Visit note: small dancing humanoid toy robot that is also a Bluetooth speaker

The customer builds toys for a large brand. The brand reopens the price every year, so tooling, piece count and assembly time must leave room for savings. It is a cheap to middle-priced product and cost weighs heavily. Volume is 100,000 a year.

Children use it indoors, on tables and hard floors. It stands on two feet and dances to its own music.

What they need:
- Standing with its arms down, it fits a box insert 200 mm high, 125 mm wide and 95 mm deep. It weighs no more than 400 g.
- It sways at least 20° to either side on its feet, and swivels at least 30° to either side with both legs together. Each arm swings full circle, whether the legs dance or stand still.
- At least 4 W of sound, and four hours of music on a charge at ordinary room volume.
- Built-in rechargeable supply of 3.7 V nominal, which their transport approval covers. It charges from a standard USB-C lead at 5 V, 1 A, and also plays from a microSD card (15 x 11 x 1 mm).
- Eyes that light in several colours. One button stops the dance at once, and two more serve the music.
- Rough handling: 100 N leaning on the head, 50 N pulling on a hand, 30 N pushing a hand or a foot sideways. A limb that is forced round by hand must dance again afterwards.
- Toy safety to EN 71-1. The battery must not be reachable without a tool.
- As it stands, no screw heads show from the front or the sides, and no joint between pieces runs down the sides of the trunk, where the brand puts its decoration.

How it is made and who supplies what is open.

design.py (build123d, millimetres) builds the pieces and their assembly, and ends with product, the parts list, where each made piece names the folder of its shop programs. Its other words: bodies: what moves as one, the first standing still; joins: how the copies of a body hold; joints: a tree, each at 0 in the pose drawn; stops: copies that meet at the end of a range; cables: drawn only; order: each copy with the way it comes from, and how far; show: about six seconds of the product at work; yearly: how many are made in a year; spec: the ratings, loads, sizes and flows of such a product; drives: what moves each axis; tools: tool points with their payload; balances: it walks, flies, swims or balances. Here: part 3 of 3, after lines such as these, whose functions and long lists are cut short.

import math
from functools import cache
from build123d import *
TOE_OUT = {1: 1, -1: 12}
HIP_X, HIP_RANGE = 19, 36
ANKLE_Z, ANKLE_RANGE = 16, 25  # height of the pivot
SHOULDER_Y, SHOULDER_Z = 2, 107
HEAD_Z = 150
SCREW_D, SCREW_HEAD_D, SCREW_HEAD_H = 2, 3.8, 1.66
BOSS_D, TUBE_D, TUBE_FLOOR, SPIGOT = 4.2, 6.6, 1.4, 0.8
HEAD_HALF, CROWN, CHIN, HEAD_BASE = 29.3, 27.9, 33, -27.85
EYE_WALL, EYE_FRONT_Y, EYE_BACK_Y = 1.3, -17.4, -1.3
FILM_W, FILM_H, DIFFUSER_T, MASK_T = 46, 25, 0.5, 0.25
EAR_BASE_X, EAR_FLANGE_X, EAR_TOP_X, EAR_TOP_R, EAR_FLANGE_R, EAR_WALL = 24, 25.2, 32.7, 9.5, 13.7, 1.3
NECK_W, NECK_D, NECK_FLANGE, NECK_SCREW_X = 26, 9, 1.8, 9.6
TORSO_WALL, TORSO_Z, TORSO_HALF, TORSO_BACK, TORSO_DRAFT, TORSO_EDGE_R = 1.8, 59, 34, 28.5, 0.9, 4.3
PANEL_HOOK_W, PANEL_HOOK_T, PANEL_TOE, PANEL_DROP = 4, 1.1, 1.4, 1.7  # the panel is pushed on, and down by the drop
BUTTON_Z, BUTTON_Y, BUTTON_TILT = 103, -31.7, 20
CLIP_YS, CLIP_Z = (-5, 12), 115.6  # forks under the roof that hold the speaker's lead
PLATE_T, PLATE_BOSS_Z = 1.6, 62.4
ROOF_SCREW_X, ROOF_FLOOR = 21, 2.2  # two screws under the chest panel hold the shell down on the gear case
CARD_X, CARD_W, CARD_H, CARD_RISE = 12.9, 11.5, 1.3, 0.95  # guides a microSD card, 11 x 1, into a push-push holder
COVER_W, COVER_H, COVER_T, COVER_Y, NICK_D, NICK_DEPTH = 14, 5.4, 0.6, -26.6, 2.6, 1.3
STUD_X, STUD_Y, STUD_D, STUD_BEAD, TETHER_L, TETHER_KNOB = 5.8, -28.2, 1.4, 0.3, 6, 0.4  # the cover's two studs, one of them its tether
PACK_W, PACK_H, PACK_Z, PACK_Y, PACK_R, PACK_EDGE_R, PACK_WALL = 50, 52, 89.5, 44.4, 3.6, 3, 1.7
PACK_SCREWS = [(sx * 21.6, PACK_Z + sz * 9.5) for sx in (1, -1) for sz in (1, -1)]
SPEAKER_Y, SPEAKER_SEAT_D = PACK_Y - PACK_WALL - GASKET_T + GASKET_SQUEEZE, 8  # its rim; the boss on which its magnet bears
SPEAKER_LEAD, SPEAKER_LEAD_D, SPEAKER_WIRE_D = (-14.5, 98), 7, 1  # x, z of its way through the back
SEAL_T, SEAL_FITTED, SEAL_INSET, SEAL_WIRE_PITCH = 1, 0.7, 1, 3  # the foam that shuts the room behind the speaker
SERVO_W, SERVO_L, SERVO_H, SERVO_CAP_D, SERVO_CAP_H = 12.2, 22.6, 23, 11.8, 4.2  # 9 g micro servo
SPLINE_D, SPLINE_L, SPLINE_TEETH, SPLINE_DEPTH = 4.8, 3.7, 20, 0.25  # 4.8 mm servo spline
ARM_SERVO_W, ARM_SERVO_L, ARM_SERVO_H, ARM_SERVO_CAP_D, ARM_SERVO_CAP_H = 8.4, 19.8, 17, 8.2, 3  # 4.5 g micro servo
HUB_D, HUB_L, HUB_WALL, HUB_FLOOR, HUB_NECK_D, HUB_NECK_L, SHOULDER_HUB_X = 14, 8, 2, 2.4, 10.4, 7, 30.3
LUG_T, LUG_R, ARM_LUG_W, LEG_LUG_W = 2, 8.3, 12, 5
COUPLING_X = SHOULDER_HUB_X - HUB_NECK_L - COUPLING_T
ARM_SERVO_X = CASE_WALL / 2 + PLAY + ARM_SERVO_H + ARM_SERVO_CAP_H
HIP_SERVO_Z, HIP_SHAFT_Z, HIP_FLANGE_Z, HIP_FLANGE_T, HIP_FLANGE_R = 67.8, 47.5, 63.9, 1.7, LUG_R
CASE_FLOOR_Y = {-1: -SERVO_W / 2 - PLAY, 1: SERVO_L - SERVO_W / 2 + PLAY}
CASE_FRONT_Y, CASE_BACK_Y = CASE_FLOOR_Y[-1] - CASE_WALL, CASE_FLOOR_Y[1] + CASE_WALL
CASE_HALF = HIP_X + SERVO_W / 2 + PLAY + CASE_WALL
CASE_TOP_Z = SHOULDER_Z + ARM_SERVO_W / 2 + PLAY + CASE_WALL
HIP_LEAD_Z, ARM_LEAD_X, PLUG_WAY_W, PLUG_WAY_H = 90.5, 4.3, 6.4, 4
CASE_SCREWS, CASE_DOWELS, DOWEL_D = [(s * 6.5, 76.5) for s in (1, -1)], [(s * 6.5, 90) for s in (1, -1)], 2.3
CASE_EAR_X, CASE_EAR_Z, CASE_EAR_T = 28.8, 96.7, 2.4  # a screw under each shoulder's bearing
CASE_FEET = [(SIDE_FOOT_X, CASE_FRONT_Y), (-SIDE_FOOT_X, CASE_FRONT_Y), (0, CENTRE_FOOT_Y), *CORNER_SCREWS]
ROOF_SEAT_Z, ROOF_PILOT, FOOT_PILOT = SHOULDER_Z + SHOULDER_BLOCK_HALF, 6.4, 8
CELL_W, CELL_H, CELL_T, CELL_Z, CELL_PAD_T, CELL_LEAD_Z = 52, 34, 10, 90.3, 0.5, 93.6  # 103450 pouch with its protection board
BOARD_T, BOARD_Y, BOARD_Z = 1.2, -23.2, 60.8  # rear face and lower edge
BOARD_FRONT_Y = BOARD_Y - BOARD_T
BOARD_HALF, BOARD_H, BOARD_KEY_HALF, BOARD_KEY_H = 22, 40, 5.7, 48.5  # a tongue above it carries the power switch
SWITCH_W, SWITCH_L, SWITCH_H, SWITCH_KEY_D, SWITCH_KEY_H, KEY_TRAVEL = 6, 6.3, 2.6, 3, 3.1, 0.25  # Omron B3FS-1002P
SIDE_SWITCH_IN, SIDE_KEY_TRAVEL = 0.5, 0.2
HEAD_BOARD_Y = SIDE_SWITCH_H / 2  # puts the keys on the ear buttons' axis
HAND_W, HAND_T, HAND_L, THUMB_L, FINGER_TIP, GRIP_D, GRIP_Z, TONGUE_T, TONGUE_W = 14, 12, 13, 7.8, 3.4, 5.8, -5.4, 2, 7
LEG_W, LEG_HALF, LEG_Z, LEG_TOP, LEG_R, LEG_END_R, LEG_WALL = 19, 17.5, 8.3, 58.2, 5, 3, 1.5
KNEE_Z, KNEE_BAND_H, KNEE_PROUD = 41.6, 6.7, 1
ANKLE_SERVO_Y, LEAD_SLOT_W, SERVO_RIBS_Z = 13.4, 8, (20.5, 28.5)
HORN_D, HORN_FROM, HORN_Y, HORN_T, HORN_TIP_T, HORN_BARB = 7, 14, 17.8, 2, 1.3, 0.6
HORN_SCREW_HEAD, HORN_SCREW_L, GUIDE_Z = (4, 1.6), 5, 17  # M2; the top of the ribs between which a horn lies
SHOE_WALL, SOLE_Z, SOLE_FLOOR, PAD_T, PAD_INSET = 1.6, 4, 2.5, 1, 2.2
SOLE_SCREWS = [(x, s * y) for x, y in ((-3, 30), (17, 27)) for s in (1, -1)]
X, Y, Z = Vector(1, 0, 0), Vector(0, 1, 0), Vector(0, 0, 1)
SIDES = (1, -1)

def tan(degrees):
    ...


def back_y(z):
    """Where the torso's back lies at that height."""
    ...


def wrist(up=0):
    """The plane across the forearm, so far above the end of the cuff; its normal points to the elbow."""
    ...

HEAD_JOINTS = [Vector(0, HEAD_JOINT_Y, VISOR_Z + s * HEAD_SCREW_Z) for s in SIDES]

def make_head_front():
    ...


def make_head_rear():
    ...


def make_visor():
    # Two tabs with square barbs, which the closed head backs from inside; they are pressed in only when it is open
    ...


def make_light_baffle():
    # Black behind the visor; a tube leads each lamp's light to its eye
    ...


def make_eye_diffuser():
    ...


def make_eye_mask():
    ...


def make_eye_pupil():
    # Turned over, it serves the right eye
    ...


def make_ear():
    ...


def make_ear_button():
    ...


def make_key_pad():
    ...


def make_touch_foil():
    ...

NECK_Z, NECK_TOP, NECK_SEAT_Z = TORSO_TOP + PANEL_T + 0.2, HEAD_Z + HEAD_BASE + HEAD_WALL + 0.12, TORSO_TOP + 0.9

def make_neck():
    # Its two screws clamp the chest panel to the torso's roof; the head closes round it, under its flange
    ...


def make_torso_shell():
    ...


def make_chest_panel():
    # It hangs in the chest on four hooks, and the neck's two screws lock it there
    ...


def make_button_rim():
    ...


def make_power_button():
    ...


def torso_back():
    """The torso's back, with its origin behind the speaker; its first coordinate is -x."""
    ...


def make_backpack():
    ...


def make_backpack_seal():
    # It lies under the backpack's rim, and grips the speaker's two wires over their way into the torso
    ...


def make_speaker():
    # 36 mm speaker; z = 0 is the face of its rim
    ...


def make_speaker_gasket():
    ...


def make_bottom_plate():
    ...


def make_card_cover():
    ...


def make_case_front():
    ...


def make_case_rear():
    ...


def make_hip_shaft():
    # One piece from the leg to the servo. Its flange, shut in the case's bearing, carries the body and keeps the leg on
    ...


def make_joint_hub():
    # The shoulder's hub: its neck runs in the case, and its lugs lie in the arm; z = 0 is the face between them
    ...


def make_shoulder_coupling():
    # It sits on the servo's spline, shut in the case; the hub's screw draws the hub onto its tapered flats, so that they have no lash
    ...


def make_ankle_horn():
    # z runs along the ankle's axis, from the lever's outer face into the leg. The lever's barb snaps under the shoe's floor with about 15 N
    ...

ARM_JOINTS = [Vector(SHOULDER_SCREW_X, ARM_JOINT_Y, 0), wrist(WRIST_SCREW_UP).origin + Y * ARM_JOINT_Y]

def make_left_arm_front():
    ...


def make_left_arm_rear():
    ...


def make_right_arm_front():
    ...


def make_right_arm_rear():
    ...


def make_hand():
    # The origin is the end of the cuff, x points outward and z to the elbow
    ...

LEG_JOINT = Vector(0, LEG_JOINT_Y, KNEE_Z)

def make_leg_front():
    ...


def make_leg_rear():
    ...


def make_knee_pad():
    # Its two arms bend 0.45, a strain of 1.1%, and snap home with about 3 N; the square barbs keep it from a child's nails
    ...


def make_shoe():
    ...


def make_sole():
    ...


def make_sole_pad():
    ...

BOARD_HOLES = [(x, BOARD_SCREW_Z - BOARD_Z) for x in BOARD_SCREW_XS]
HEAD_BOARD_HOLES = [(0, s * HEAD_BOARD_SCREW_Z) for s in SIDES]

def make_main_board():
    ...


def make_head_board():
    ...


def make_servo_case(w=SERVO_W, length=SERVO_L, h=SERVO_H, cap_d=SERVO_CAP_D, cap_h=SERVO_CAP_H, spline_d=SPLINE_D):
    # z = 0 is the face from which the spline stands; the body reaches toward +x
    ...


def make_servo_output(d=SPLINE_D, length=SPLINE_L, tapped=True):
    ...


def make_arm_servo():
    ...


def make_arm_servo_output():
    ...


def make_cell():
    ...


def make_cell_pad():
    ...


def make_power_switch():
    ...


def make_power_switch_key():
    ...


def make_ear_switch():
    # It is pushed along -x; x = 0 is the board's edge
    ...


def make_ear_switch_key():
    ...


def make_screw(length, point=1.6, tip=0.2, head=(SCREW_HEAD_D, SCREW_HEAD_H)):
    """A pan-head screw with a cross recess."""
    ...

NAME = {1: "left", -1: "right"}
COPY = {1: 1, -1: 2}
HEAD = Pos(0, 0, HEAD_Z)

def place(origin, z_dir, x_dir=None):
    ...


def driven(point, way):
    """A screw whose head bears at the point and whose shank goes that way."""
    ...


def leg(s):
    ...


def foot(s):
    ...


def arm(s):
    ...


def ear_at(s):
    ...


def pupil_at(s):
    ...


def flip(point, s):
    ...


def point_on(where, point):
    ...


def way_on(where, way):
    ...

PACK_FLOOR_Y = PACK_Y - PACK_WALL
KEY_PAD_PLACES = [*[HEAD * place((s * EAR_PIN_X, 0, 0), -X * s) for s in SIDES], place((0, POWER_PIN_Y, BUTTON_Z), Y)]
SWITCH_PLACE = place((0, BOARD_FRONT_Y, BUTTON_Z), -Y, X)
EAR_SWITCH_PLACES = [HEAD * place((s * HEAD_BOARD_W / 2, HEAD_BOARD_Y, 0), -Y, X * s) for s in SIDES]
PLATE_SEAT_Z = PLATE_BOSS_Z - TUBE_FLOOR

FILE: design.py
SCREWS = {  # the 2 x 8 tapping screws, by what they hold
    "head": [HEAD * driven(joint + Y * TUBE_FLOOR, -Y) for joint in HEAD_JOINTS],
    "head board": [HEAD * driven((x, HEAD_BOARD_Y + BOARD_T, z), -Y) for x, z in HEAD_BOARD_HOLES],
    "neck": [driven((s * NECK_SCREW_X, 0, NECK_SEAT_Z + TUBE_FLOOR), -Z) for s in SIDES],
    "case ears": [driven((s * CASE_EAR_X, SHOULDER_Y + CASE_EAR_T, CASE_EAR_Z), -Y) for s in SIDES],
    "backpack": [driven((x, back_y(z) - TORSO_WALL - 0.02, z), Y) for x, z in PACK_SCREWS],
    "main board": [driven((x, BOARD_FRONT_Y, BOARD_Z + z), Y) for x, z in BOARD_HOLES],
    "bottom plate": [driven((x, y, PLATE_SEAT_Z), Z) for x, y in CASE_FEET],
    "roof": [driven((s * ROOF_SCREW_X, CASE_FRONT_Y, ROOF_SEAT_Z + ROOF_FLOOR), -Z) for s in SIDES],
    **{f"{NAME[s]} shoulder": [arm(s) * driven((s * (SHOULDER_HUB_X + HUB_FLOOR), 0, 0), -X * s)] for s in SIDES},
    **{f"{NAME[s]} arm": [arm(s) * driven(flip(joint, s) + Y * TUBE_FLOOR, -Y) for joint in ARM_JOINTS] for s in SIDES},
    **{f"{NAME[s]} leg": [leg(s) * driven(LEG_JOINT - Y * TUBE_FLOOR, Y)] for s in SIDES},
    **{f"{NAME[s]} sole": [foot(s) * driven((x, y, SOLE_Z + 0.2 - TUBE_FLOOR), Z) for x, y in SOLE_SCREWS] for s in SIDES},
}


def screws(job):
    first = sum(len(SCREWS[name]) for name in list(SCREWS)[: list(SCREWS).index(job)])
    return [f"Screw-{first + k + 1}" for k in range(len(SCREWS[job]))]


if __name__ == "__main__":
    ear, ear_button, ear_switch, ear_switch_key = make_ear(), make_ear_button(), make_ear_switch(), make_ear_switch_key()
    servo_case, servo_output, arm_servo, arm_servo_output = make_servo_case(), make_servo_output(), make_arm_servo(), make_arm_servo_output()
    hip_shaft, joint_hub, shoulder_coupling, hand, eye_pupil = make_hip_shaft(), make_joint_hub(), make_shoulder_coupling(), make_hand(), make_eye_pupil()
    leg_front, leg_rear, knee_pad, ankle_horn = make_leg_front(), make_leg_rear(), make_knee_pad(), make_ankle_horn()
    shoe, sole, sole_pad, key_pad = make_shoe(), make_sole(), make_sole_pad(), make_key_pad()
    screw, case_screw, horn_screw = make_screw(8), make_screw(22), make_screw(HORN_SCREW_L, 0.25, 0.75, HORN_SCREW_HEAD)
    assembly = Compound(children=[
        Location() * make_torso_shell(),  # Torso shell-1
        Location() * make_chest_panel(),  # Chest panel-1
        Location() * make_button_rim(),  # Button rim-1
        Location() * make_power_button(),  # Power button-1
        Location() * make_backpack(),  # Backpack-1
        torso_back().location * make_backpack_seal(),  # Backpack seal-1
        place((0, PACK_FLOOR_Y, PACK_Z), -Y) * make_speaker_gasket(),  # Speaker gasket-1
        place((0, SPEAKER_Y, PACK_Z), -Y) * make_speaker(),  # Speaker-1
        Location() * make_bottom_plate(),  # Bottom plate-1
        Pos(CARD_X, COVER_Y, TORSO_Z) * make_card_cover(),  # Card cover-1
        Location() * make_case_front(),  # Case front-1
        Location() * make_case_rear(),  # Case rear-1
        place((0, CASE_FRONT_Y, CELL_Z), -Y, X) * make_cell_pad(),  # Cell pad-1
        Pos(0, CASE_FRONT_Y - CELL_PAD_T - CELL_T / 2, CELL_Z) * make_cell(),  # Cell-1
        place((0, BOARD_Y, BOARD_Z), -Y, X) * make_main_board(),  # Main board-1
        SWITCH_PLACE * make_power_switch(),  # Power switch-1
        SWITCH_PLACE * make_power_switch_key(),  # Power switch key-1
        Pos(0, 0, NECK_TOP) * make_neck(),  # Neck-1
        HEAD * make_head_front(),  # Head front-1
        HEAD * make_head_rear(),  # Head rear-1
        HEAD * make_visor(),  # Visor-1
        HEAD * make_light_baffle(),  # Light baffle-1
        HEAD * place((0, EYE_FRONT_Y, 0), -Y, X) * make_eye_diffuser(),  # Eye diffuser-1
        HEAD * place((0, EYE_FRONT_Y - DIFFUSER_T, 0), -Y, X) * make_eye_mask(),  # Eye mask-1
        *[pupil_at(s) * eye_pupil for s in SIDES],  # Eye pupil
        HEAD * place((0, HEAD_BOARD_Y + BOARD_T, 0), -Y, X) * make_head_board(),  # Head board-1
        HEAD * make_touch_foil(),  # Touch foil-1
        *[ear_at(s) * ear for s in SIDES],  # Ear
        *[ear_at(s) * ear_button for s in SIDES],  # Ear button
        *[at * ear_switch for at in EAR_SWITCH_PLACES],  # Ear switch
        *[at * ear_switch_key for at in EAR_SWITCH_PLACES],  # Ear switch key
        *[at * key_pad for at in KEY_PAD_PLACES],  # Key pad
        *[place((s * HIP_X, 0, HIP_SERVO_Z), -Z, Y) * servo_case for s in SIDES],  # Servo
        *[leg(s) * place((0, ANKLE_SERVO_Y, ANKLE_Z), Y, Z) * servo_case for s in SIDES],  # Servo
        *[leg(s) * place((0, 0, HIP_SERVO_Z), -Z, X) * servo_output for s in SIDES],  # Servo output
        *[leg(s) * place((0, ANKLE_SERVO_Y, ANKLE_Z), Y, Z) * servo_output for s in SIDES],  # Servo output
        *[place((s * ARM_SERVO_X, SHOULDER_Y, SHOULDER_Z), X * s, Y) * arm_servo for s in SIDES],  # Arm servo
        *[arm(s) * place((s * ARM_SERVO_X, 0, 0), X * s, -Z) * arm_servo_output for s in SIDES],  # Arm servo output
        *[leg(s) * hip_shaft for s in SIDES],  # Hip shaft
        *[arm(s) * place((s * COUPLING_X, 0, 0), X * s, -Z) * shoulder_coupling for s in SIDES],  # Shoulder coupling
        *[arm(s) * place((s * SHOULDER_HUB_X, 0, 0), -X * s, -Z) * joint_hub for s in SIDES],  # Joint hub
        arm(1) * make_left_arm_front(),  # Left arm front-1
        arm(1) * make_left_arm_rear(),  # Left arm rear-1
        arm(-1) * make_right_arm_front(),  # Right arm front-1
        arm(-1) * make_right_arm_rear(),  # Right arm rear-1
        *[arm(s) * place(flip(wrist().origin, s), wrist().z_dir, X * s) * hand for s in SIDES],  # Hand
        *[leg(s) * leg_front for s in SIDES],  # Leg front
        *[leg(s) * leg_rear for s in SIDES],  # Leg rear
        *[leg(s) * knee_pad for s in SIDES],  # Knee pad
        *[leg(s) * place((0, end * (HORN_Y + HORN_T), ANKLE_Z), -Y * end, -Z) * ankle_horn for end in SIDES for s in SIDES],  # Ankle horn
        *[foot(s) * shoe for s in SIDES],  # Shoe
        *[foot(s) * sole for s in SIDES],  # Sole
        *[foot(s) * sole_pad for s in SIDES],  # Sole pad
        *[at * screw for places in SCREWS.values() for at in places],  # Screw
        *[driven((x, CASE_BACK_Y, z), -Y) * case_screw for x, z in CASE_SCREWS],  # Case screw
        *[leg(s) * driven((0, HORN_Y + HORN_T - HORN_SCREW_HEAD[1], ANKLE_Z), -Y) * horn_screw for s in SIDES],  # Horn screw
    ])


# ================================================================ product
WHITE, GREY, DARK, NATURAL = "#f1f1ec plastic", "#858c91 plastic", "#1c1c1e plastic", "#e9e6d8 plastic"

# Each servo's clutch slips a little above its stall torque, and its potentiometer reads the output behind the clutch, so a forced joint finds its place again
SERVO = "9 g micro servo without ears, 3.7 V, 0.16 N m and 0.7 A at stall, 600 degrees a second unloaded, acetal gears, slip clutch, potentiometer"
ARM_SERVO = "4.5 g micro servo without ears, 3.7 V, 0.06 N m and 0.35 A at stall, 600 degrees a second unloaded, acetal gears, slip clutch, endless potentiometer"
POWER_SWITCH, EAR_SWITCH = "tactile switch B3FS-1002P, 1.5 N, 24 V 50 mA", "side-push tactile switch EVQP7A, 2.2 N, 12 V 50 mA"
# Rated is what a servo gives at its joint's speed for the second or two of a step, not for minutes
HIP_DRIVE, ANKLE_DRIVE = {"rated": 0.09, "peak": 0.16, "speed": 250}, {"rated": 0.1, "peak": 0.16, "speed": 200}
SHOULDER_DRIVE = {"rated": 0.03, "peak": 0.06, "speed": 300}


def made(names, material, finish, **more):
    return {name: {"folder": name.lower().replace(" ", "_"), "material": material, "finish": finish, **more} for name in names}


def of(s, *names, later=0):
    """The copies on that side; servos and horns have a later pair as well."""
    return [f"{name}-{COPY[s] + later}" for name in names]


def arm_halves(s):
    return [f"{NAME[s].title()} arm {half}-1" for half in ("front", "rear")]


def put(copies, way=None, travel=30):
    step = {"put": [copies] if isinstance(copies, str) else copies}
    return step if way is None else {**step, "from": list(way), "travel": travel}


def group(name, *steps):
    return {"group": name, "steps": list(steps)}


def side_bodies(s):
    side = NAME[s]
    return {
        f"{side} leg": [*of(s, "Leg front", "Leg rear", "Knee pad", "Hip shaft", "Servo output"), *of(s, "Servo", later=2), *screws(f"{side} leg")],
        f"{side} foot": [*of(s, "Shoe", "Sole", "Sole pad", "Ankle horn", "Horn screw"), *of(s, "Ankle horn", "Servo output", later=2), *screws(f"{side} sole")],
        f"{side} arm": [*arm_halves(s), *of(s, "Hand", "Joint hub", "Shoulder coupling", "Arm servo output"), *screws(f"{side} shoulder"), *screws(f"{side} arm")],
        f"{side} ear button": of(s, "Ear button", "Key pad", "Ear switch key"),
    }


def slide(name, at, axis, travel, **more):
    return {"name": name, "type": "slide", "on": "torso", "moves": name, "at": at, "axis": axis, "range": [0, travel], **more}


def side_joints(s):
    side = NAME[s]

    def hinge(name, on, moves, at, axis, **more):
        return {"name": f"{side} {name}", "type": "hinge", "on": on, "moves": f"{side} {moves}", "at": at, "axis": axis, **more}

    # A positive hip turns the toe out, and a positive ankle lifts the foot's outer edge.
    # The shoes meet when the two toes are out, or in, by 28 degrees together; sooner when both legs turn one way, or the ankles' sum is negative.
    # The controller keeps the toes within 22, and within 26 less half of that turn and half of that sum's size; each range is listed alone
    return [
        hinge("hip", "torso", "leg", [s * HIP_X, 0, TORSO_Z + PLATE_T], [0, 0, s], range=[-HIP_RANGE - TOE_OUT[s], HIP_RANGE - TOE_OUT[s]]),
        hinge("ankle", f"{side} leg", "foot", [s * HIP_X, 0, ANKLE_Z], way_on(leg(s), -Y * s), range=[-ANKLE_RANGE, ANKLE_RANGE]),
        hinge("shoulder", "torso", "arm", [s * CASE_HALF, SHOULDER_Y, SHOULDER_Z], [-1, 0, 0]),  # it turns all round; forward is positive
        slide(f"{side} ear button", [s * EAR_TOP_X, 0, HEAD_Z], [-s, 0, 0], SIDE_KEY_TRAVEL),
    ]


def toes(left, right):
    """The hips' values that turn the toes so far out from straight ahead."""
    return {"left hip": left - TOE_OUT[1], "right hip": right - TOE_OUT[-1]}


def drive_steps(s):
    # Each servo is run to its middle, takes its shaft with the flats in line, and is laid into the case's rear half
    side = NAME[s]
    return [
        group(f"{side} hip drive", put(of(s, "Servo", "Servo output")), put(of(s, "Hip shaft"), -Z, 6)), put(f"@{side} hip drive", -Y),
        group(f"{side} arm drive", put(of(s, "Arm servo", "Arm servo output")), put(of(s, "Shoulder coupling"), X * s, 6)), put(f"@{side} arm drive", -Y),
    ]


def arm_steps(s):
    side, (front, rear), arm_back = NAME[s], arm_halves(s), Vector(way_on(arm(s), Y))
    return [
        put(of(s, "Joint hub"), X * s, 15), put(screws(f"{side} shoulder"), X * s, 15),
        group(f"{side} arm front", put(front), put(of(s, "Hand"), way_on(arm(s), wrist().y_dir), 20)),
        put(f"@{side} arm front", -arm_back), put(rear, arm_back), put(screws(f"{side} arm"), arm_back, 18),
    ]


def leg_steps(s):
    # The ankle servo's plug goes up through the plate's arc slot before the leg is closed
    side, leg_back = NAME[s], Vector(way_on(leg(s), Y))
    return [
        put(of(s, "Leg rear"), leg_back), put(of(s, "Servo", "Servo output", later=2), -leg_back, 35), put(of(s, "Leg front"), -leg_back),
        put(screws(f"{side} leg"), -leg_back, 35), put(of(s, "Knee pad"), -leg_back, 14),
    ]


def foot_steps(s):
    # The horns go on in the open, levers down, with the servo at its middle; then the shoe is pushed up until it snaps
    leg_back = Vector(way_on(leg(s), Y))
    return [
        put(of(s, "Ankle horn"), leg_back, 8), put(of(s, "Horn screw"), leg_back, 10), put(of(s, "Ankle horn", later=2), -leg_back, 8),
        put(of(s, "Shoe"), -Z, 26), put(of(s, "Sole"), -Z, 10), put(screws(f"{NAME[s]} sole"), -Z, 14), put(of(s, "Sole pad"), -Z, 5),
    ]


# Sockets on the main board: x, height on the board, the way that the mouth looks, and the side (-1 front, +1 back).
# Servos and cell are plugged in at the board's edges while the chassis is open; head and speaker through the shell's window
SOCKETS = {
    **{f"{NAME[s]} ankle": (s * (BOARD_HALF - 2.9), 18.2, (s, 0), 1) for s in SIDES},
    **{f"{NAME[s]} hip": (s * (BOARD_HALF - 2.9), 29.1, (s, 0), 1) for s in SIDES},
    **{f"{NAME[s]} shoulder": (s * 9.8, BOARD_H - 2.9, (0, 1), 1) for s in SIDES},
    "cell": (3.9 - BOARD_HALF, CELL_LEAD_Z - BOARD_Z, (-1, 0), -1), "head": (12.5, 33.4, (0, 1), -1), "speaker": (-9, 33.4, (0, 1), -1),
}
HEAD_SOCKET, FOIL_PAD = (-11.5, -5.6, (0, -1), 1), (-6, 8)
LEAD_Y = BOARD_Y + 1.8


def fixed(x, y, z, way, spread=None):
    """A point of a lead in the torso or the head, the way that it runs there, and its spread if it has twisted."""
    return "torso", (x, y, z), list(way), spread


def plugged(socket, reach=2.8, rise=1.8, spread=None):
    """Where a lead enters its socket on the main board."""
    x, z, (u, v), side = SOCKETS[socket]
    return fixed(x + u * reach, BOARD_Y + rise if side > 0 else BOARD_FRONT_Y - rise, BOARD_Z + z + v * reach, (-u, 0, -v), spread)


def lead(colours, d, pitch, spread, *through):
    """Wires side by side along one way; they lie a pitch apart toward `spread`."""
    shift = lambda k, twisted: Pos((spread if twisted is None else twisted) * pitch * (k - (len(colours) - 1) / 2))
    return [{"d": d, "finish": f"{colour} plastic", "through": [[body, point_on(shift(k, twisted), point), way] for body, point, way, twisted in through]}
            for k, colour in enumerate(colours)]


def servo_leads(s):
    side, channel, colours = NAME[s], s * (CASE_HALF + 2.6), ("brown", "red", "orange")
    in_leg = lambda x, y, z: (f"{side} leg", point_on(leg(s), (-s * x, y, z)), [0, 0, 1], None)
    hip_z, ankle_z, bow_z = BOARD_Z + SOCKETS[f"{side} hip"][1], BOARD_Z + SOCKETS[f"{side} ankle"][1], TORSO_Z + PLATE_T + 3.4
    over_case, shoulder_x = CASE_TOP_Z + 0.6, SOCKETS[f"{side} shoulder"][0]
    bow = [fixed(s * 21, -17.4, bow_z, X * s, Y * -s), fixed(s * 26, -17.4, bow_z, X * s, Y * -s), fixed(channel, -18.5, bow_z + 4, Z, Y * -s),
           fixed(channel, -19.9, ankle_z - 4, Z, Y * -s), fixed(s * 25.3, LEAD_Y, ankle_z, -X * s, Z * -s)]  # slack for the hip's whole range
    return [
        *lead(colours, 0.8, 0.85, Z * -s, fixed(s * HIP_X, SERVO_L - SERVO_W / 2, HIP_LEAD_Z, Y), fixed(s * 21.6, CASE_BACK_Y + 0.9, HIP_LEAD_Z, X * s),
              fixed(s * 26.3, CASE_FLOOR_Y[1] + 0.4, HIP_LEAD_Z, (s, -0.5, 0)), fixed(channel, 12, HIP_LEAD_Z, -Y),
              fixed(channel, -10, hip_z - 2, -Y), fixed(channel, -17, hip_z - 1.6, -Y), fixed(s * 25.3, LEAD_Y, hip_z - 1, -X * s), plugged(f"{side} hip")),
        *lead(colours, 0.8, 0.85, -X, in_leg(2, -11, ANKLE_Z - SERVO_W / 2 + SERVO_L), in_leg(5.6, -4.5, KNEE_Z), in_leg(2.4, -12.6, HIP_SHAFT_Z + LUG_T),
              in_leg(0, -14.2, LEG_TOP - 3), in_leg(0, -14.2, TORSO_Z + PLATE_T), *bow, plugged(f"{side} ankle", spread=Z * -s)),
        *lead(colours, 0.8, 0.85, X, fixed(s * ARM_LEAD_X, SHOULDER_Y + ARM_SERVO_L - ARM_SERVO_W / 2, SHOULDER_Z, Y), fixed(s * ARM_LEAD_X, 21.5, SHOULDER_Z + 3.2, Z),
              fixed(s * ARM_LEAD_X, 18, over_case, -Y), fixed(s * ARM_LEAD_X, -6, over_case, -Y), fixed(shoulder_x, -17, CELL_Z + CELL_H / 2 + 3, -Y),
              fixed(shoulder_x, LEAD_Y, 105.5, -Z), plugged(f"{side} shoulder")),
    ]


def body_leads():
    """Cell, speaker, the ribbon through the neck, and the touch foil's wire."""
    (x, z), under_roof, apart = SPEAKER_LEAD, CLIP_Z + 1, X * SEAL_WIRE_PITCH / SPEAKER_WIRE_D
    head_x, speaker_x, board_back = SOCKETS["head"][0], SOCKETS["speaker"][0], HEAD_BOARD_Y + BOARD_T
    return [
        *lead(("red", "black", "white", "black", "red"), 1.1, 1.3, Z, fixed(-CELL_W / 2, -13.2, CELL_LEAD_Z + 0.6, -X), fixed(-29.6, -16.8, CELL_LEAD_Z + 0.6, -Y),
              fixed(-26.4, -21.6, CELL_LEAD_Z + 0.6, (0.5, -1, 0)), plugged("cell", 3.3, 1)),
        *lead(("black", "red"), SPEAKER_WIRE_D, SPEAKER_WIRE_D, X, fixed(x, SPEAKER_Y - 2.5, z, -Y, apart), fixed(x, back_y(z), z, -Y, apart), fixed(x, 23.6, z + 4, Z),
              fixed(x, 23.6, under_roof - 4, Z), fixed(x, 19.6, under_roof, -Y), *[fixed(x, y, under_roof, -Y) for y in CLIP_YS[::-1]],
              fixed(x + 1, -19, 111.5, (0, -1, -1)), fixed(speaker_x - 1.5, BOARD_FRONT_Y - 0.4, 103, (0.3, -0.2, -1)), plugged("speaker", 3.3, 1)),
        *lead(("red", "black", *["grey"] * 6), 0.7, 0.9, X, fixed(HEAD_SOCKET[0], board_back + 1.8, HEAD_Z + HEAD_SOCKET[1] - 2.8, -Z),
              fixed(-9.5, 12, 135, (0.1, 0, -1)), fixed(-6.5, 4.5, 128.2, (0.5, -1, -0.3)),  # a bow, for plugging in before the head is closed
              fixed(-1.6, 0, 124, (0.3, 0, -1)), fixed(-0.6, 0, 119.5, -Z), fixed(0.4, -3.4, under_roof, -Y), fixed(3.4, -10, 115.8, (0.5, -1, -0.1)),
              fixed(head_x - 1, -20, 111, (0.3, -1, -1)), fixed(head_x, BOARD_FRONT_Y - 0.4, 103.5, (0, -0.4, -1)), plugged("head")),
        *lead(["yellow"], 0.7, 0, X, fixed(FOIL_PAD[0], 8, HEAD_Z + 24.9, -Z), fixed(FOIL_PAD[0], 22, HEAD_Z, -Z),  # long enough to open the head
              fixed(FOIL_PAD[0], 15, HEAD_Z - 7, -Y), fixed(FOIL_PAD[0], 8, HEAD_Z, Z), fixed(FOIL_PAD[0], board_back, HEAD_Z + FOIL_PAD[1], -Y)),
    ]


product = {
    "name": "Robert RS01 dancing speaker robot",
    "yearly": 100000,
    "pieces": {
        **made(["Torso shell", "Bottom plate", "Head front", "Head rear", "Leg front", "Leg rear", "Shoe"], "ABS", WHITE),
        **made(["Left arm front", "Left arm rear", "Right arm front", "Right arm rear"], "ABS", WHITE),
        **made(["Chest panel", "Power button", "Backpack", "Ear", "Ear button", "Hand", "Knee pad", "Sole", "Neck"], "ABS", GREY),
        **made(["Case front", "Case rear", "Light baffle"], "ABS", DARK),
        **made(["Button rim"], "ABS", "chrome"),
        **made(["Visor"], "PC", "#08080a plastic"),  # smoked: the lit eyes shine through it
        **made(["Eye diffuser"], "PC", "#f6f6f6 plastic"),
        **made(["Eye mask", "Eye pupil"], "PET", DARK),
        **made(["Card cover"], "TPE", WHITE),
        **made(["Joint hub", "Hip shaft"], "acetal (POM)", "#3a3c3e plastic"),
        **made(["Shoulder coupling", "Ankle horn"], "acetal (POM)", NATURAL),
        **made(["Sole pad", "Key pad"], "rubber", "#262422 rubber"),
        **made(["Speaker gasket", "Backpack seal", "Cell pad"], "foam", "black foam"),
        **made(["Main board", "Head board"], "FR4", "#1d6b3a plastic"),
        "Servo": {"bought": SERVO, "material": "ABS", "finish": "#2346b4 plastic", "grams": 8.6},
        "Servo output": {"bought": SERVO, "material": "acetal (POM)", "finish": WHITE, "grams": 0.4,
                         "threads": [{"male": False, "d": SCREW_D, "pitch": 0.4, "from": [0, 0, SPLINE_L], "to": [0, 0, SPLINE_L - 5]}]},
        "Arm servo": {"bought": ARM_SERVO, "material": "ABS", "finish": "#2346b4 plastic", "grams": 4.3},
        "Arm servo output": {"bought": ARM_SERVO, "material": "acetal (POM)", "finish": WHITE, "grams": 0.2},
        "Cell": {"bought": "lithium-ion pouch cell 103450, 3.7 V 1800 mAh, 3 C, with 8 A protection board and thermistor", "finish": "aluminium", "grams": 35},
        "Speaker": {"bought": "loudspeaker 36 mm, 3 ohm 5 W", "finish": "blackened steel", "grams": 22},
        "Touch foil": {"bought": "self-adhesive copper foil, touch sensor", "material": "copper", "finish": "copper", "grams": 0.2},
        "Power switch": {"bought": POWER_SWITCH, "finish": "black plastic", "grams": 0.15},
        "Power switch key": {"bought": POWER_SWITCH, "finish": "black plastic", "grams": 0.02},
        "Ear switch": {"bought": EAR_SWITCH, "finish": "black plastic", "grams": 0.03},
        "Ear switch key": {"bought": EAR_SWITCH, "finish": "black plastic", "grams": 0.01},
        "Screw": {"bought": "TAPPING 2x8", "finish": "zinc steel"},
        "Case screw": {"bought": "TAPPING 2x22", "finish": "zinc steel"},
        "Horn screw": {"bought": "ISO7045 M2x5", "finish": "zinc steel"},
    },
    "bodies": {"torso": ["Torso shell-1"], **side_bodies(1), **side_bodies(-1),
               "power button": ["Power button-1", "Key pad-3", "Power switch key-1"], "card cover": ["Card cover-1"]},
    # Only the rim is glued for good; foams, films, foil and sole pads are self-adhesive
    "joins": [
        ["Button rim-1", "Chest panel-1", "glue"], ["Backpack seal-1", "Torso shell-1", "glue"],
        ["Speaker gasket-1", "Backpack-1", "glue"], ["Cell pad-1", "Case front-1", "glue"], ["Cell-1", "Cell pad-1", "glue"],
        ["Power switch-1", "Main board-1", "solder"], ["Visor-1", "Head front-1", "snap"], ["Touch foil-1", "Head rear-1", "glue"],
        ["Eye diffuser-1", "Light baffle-1", "glue"], ["Eye mask-1", "Eye diffuser-1", "glue"], ["Key pad-3", "Power button-1", "glue"],
        *[[*of(s, "Ear switch"), "Head board-1", "solder"] for s in SIDES],
        *[[*of(s, "Eye pupil"), "Eye diffuser-1", "glue"] for s in SIDES],
        *[[*of(s, "Ankle horn", later=pair), *of(s, "Shoe"), "snap"] for s in SIDES for pair in (0, 2)],
        *[[*of(s, "Knee pad", "Leg front"), "snap"] for s in SIDES],
        *[[*of(s, *pair), "glue"] for s in SIDES for pair in (("Sole pad", "Sole"), ("Key pad", "Ear button"))],
    ],
    "joints": [
        *side_joints(1), *side_joints(-1), slide("power button", [0, BUTTON_Y, BUTTON_Z], [0, 1, 0], KEY_TRAVEL),
        slide("card cover", [CARD_X, COVER_Y, TORSO_Z], [0, 0, -1], TETHER_L, holds_by=["Card cover-1", "Bottom plate-1"]),  # prised out by its nick, it swings aside on its tether
    ],
    "stops": [
        *[{"joint": "card cover", "at": at, "between": ["Card cover-1", "Bottom plate-1"]} for at in (0, TETHER_L)],
        {"joint": "power button", "at": 0, "between": ["Power button-1", "Button rim-1"]},
        {"joint": "power button", "at": KEY_TRAVEL, "between": ["Power switch key-1", "Power switch-1"]},
        *[{"joint": f"{NAME[s]} ear button", "at": 0, "between": of(s, "Ear button", "Ear")} for s in SIDES],
        *[{"joint": f"{NAME[s]} ear button", "at": SIDE_KEY_TRAVEL, "between": of(s, "Ear switch key", "Ear switch")} for s in SIDES],
    ],
    "drives": [
        *[{"joint": f"{NAME[s]} hip", "by": of(s, "Servo", "Servo output"), **HIP_DRIVE} for s in SIDES],
        *[{"joint": f"{NAME[s]} ankle", "by": of(s, "Servo", "Servo output", later=2), **ANKLE_DRIVE} for s in SIDES],
        *[{"joint": f"{NAME[s]} shoulder", "by": of(s, "Arm servo", "Arm servo output"), **SHOULDER_DRIVE} for s in SIDES],
    ],
    # The claws are fixed, and hold no more than a paper flag
    "tools": [{"on": of(s, "Hand")[0], "at": point_on(arm(s), flip(wrist(GRIP_Z).origin, s)), "payload_kg": 0.005} for s in SIDES],
    "balances": True,
    # Rails:  USB-C 5 V 1 A -> charger U2 -> cell, 3.7 V 1800 mAh, 5.4 A lasting, with protection and thermistor (BT1: two 3 A contacts a pole), behind the 6.3 A fuse F1
    #         cell -> switch Q1, with a soft start (R18, C18) -> shunt R7 -> a 1 A fuse for each lead (F2 to F7) -> six servos: 1.5 A dancing, 3.5 A if all stall at once
    #         cell -> step-up U6, 5.4 V 1.05 A -> amplifier U4, 4.9 W into 3 ohm: 1.8 A from the cell at full sound
    #         cell -> regulator U7, 3.3 V 0.2 A, which limits at 0.6 A and is dead when off -> card, the shunt's amplifier U3, and by the ribbon Bluetooth module and eye lamps
    #         cell -> regulator U5, 3.3 V, which idles on 1 uA -> motion controller U1, which sleeps when off
    #         in all 3.5 A dancing at full sound, and 5.5 A at the peak, which leaves the module 3.05 V of its least 3.0 when the cell is at its lowest
    # Loads:  hip servos J4, J5, ankle servos J6, J7 and shoulder servos J10, J11: supply, ground and a pulse from U1; driver and potentiometer are in each servo
    #         speaker: U4 by the 3 A plug J8; eye lamps, ear switches and touch foil: the head board's module, which has J9 and the eight-way ribbon through the neck
    # Stop:   the chest button SW1 makes U1 turn Q1 off, which cuts all six drives. U1 reads their current by R7 and U3, and does the same
    #         when over 0.3 A goes on for a second after a move should have ended. It reads the cell by R13 and R14, and parks the feet at 3.4 V under load
    "cables": [*servo_leads(1), *servo_leads(-1), *body_leads()],
    "order": [
        put("Case rear-1"), *drive_steps(1), *drive_steps(-1), put("Case front-1", -Y),
        put([f"Case screw-{k + 1}" for k in range(len(CASE_SCREWS))], Y), put(screws("case ears"), Y),
        put("Bottom plate-1", -Z, 20), put(screws("bottom plate"), -Z, 14),
        *leg_steps(1), *leg_steps(-1), put("Cell pad-1", -Y), put("Cell-1", -Y),
        group("main board", put("Main board-1"), put(["Power switch-1", "Power switch key-1"], -Y, 5)),
        {"put": ["@main board"], "path": [[0, 0, 1.8], [0, -15, 0]]}, put(screws("main board"), -Y, 12), put("Card cover-1", -Z, 12),
        # The speaker's wires go through the seal before they are soldered. Its lead is clipped under the roof and, like the ribbon, hangs out of the window
        # while the shell comes down; both are plugged in there, and the chest covers them
        group("backpack", put("Backpack-1"), put("Speaker gasket-1", -Y, 20), put("Speaker-1", -Y, 20)),
        group("upper body", put("Torso shell-1"), put("Backpack seal-1", Y, 5), put("@backpack", Y, 10), put(screws("backpack"), -Y, 72)),
        put("@upper body", Z, 62), put(screws("roof"), Z, 14),
        group("chest", put("Chest panel-1"), put("Power button-1", -Y, 10), put("Button rim-1", -Y, 10), put("Key pad-3", Y, 10)),
        {"put": ["@chest"], "path": [[0, 0, PANEL_DROP], [0, -60, 0]]}, put("Neck-1", Z, 10), put(screws("neck"), Z, 14),
        group("head board", put("Head board-1"), *[put(of(s, "Ear switch", "Ear switch key"), -Y, 5) for s in SIDES]),
        *[group(f"{NAME[s]} ear", put(of(s, "Ear")), put(of(s, "Ear button"), -X * s, 14), put(of(s, "Key pad"), -X * s, 3)) for s in SIDES],
        group("face", put("Head front-1"), put("@head board", Y, 15), put(screws("head board"), Y, 14), put("@left ear", Y), put("@right ear", Y),
              put("Light baffle-1", -Y), put("Eye diffuser-1", -Y, 10), put(["Eye mask-1", "Eye pupil-1", "Eye pupil-2"], -Y, 10), put("Visor-1", -Y, 20)),
        group("back of the head", put("Head rear-1"), {"put": ["Touch foil-1"], "path": [[0, -1, -1], [0, -20, 0]]}),
        put("@face", -Y), put("@back of the head", (0, 1, tan(1))), put(screws("head"), Y, 45),
        *arm_steps(1), *arm_steps(-1), *foot_steps(1), *foot_steps(-1),
    ],
    "show": [
        {"move": {"power button": KEY_TRAVEL}, "seconds": 0.2},
        {"move": {"power button": 0}, "light": True, "seconds": 0.2},
        {"move": {**toes(34, -24), "left shoulder": 185, "right shoulder": 0}, "seconds": 1},
        {"move": {"left ankle": 20, "right ankle": -20}, "seconds": 0.5},
        {"move": {**toes(-24, 35), "left ankle": 0, "right ankle": 0, "left shoulder": 10, "right shoulder": 175}, "seconds": 1.2},
        {"move": {"left ankle": -20, "right ankle": 20}, "seconds": 0.5},
        {"move": {**toes(0, 0), "left ankle": 0, "right ankle": 0, "left shoulder": 190, "right shoulder": 180}, "seconds": 0.9},
        {"move": {**toes(-7, -7), "left ankle": 22, "right ankle": 22, "left shoulder": 110, "right shoulder": 100}, "seconds": 0.7},
        {"move": {"left hip": 0, "right hip": 0, "left ankle": 0, "right ankle": 0, "left shoulder": 0, "right shoulder": 0}, "seconds": 0.8},
    ],
    # The four hours are of music; dancing without a pause empties the cell in about one
    "spec": {"grams": 326, "size": [112, 84, 178], "volts": 3.7, "run_hours": 4, "loads": [
        {"on": "Head rear-1", "newtons": 100, "way": [0, 0, -1], "at": [0, 3, HEAD_Z + CROWN]},  # a child leans on it
        {"on": "Hand-1", "newtons": 50, "way": way_on(arm(1), -wrist().z_dir), "at": point_on(arm(1), wrist(-HAND_L).origin)},  # pulls a claw
        {"on": "Hand-2", "newtons": 30, "way": [-1, 0, 0], "at": point_on(arm(-1), flip(wrist(GRIP_Z).origin, -1))},  # spreads an arm
        {"on": "Sole-1", "newtons": 30, "way": [1, 0, 0], "at": [HIP_X, 0, SOLE_FLOOR]},  # or a leg
    ]},
}
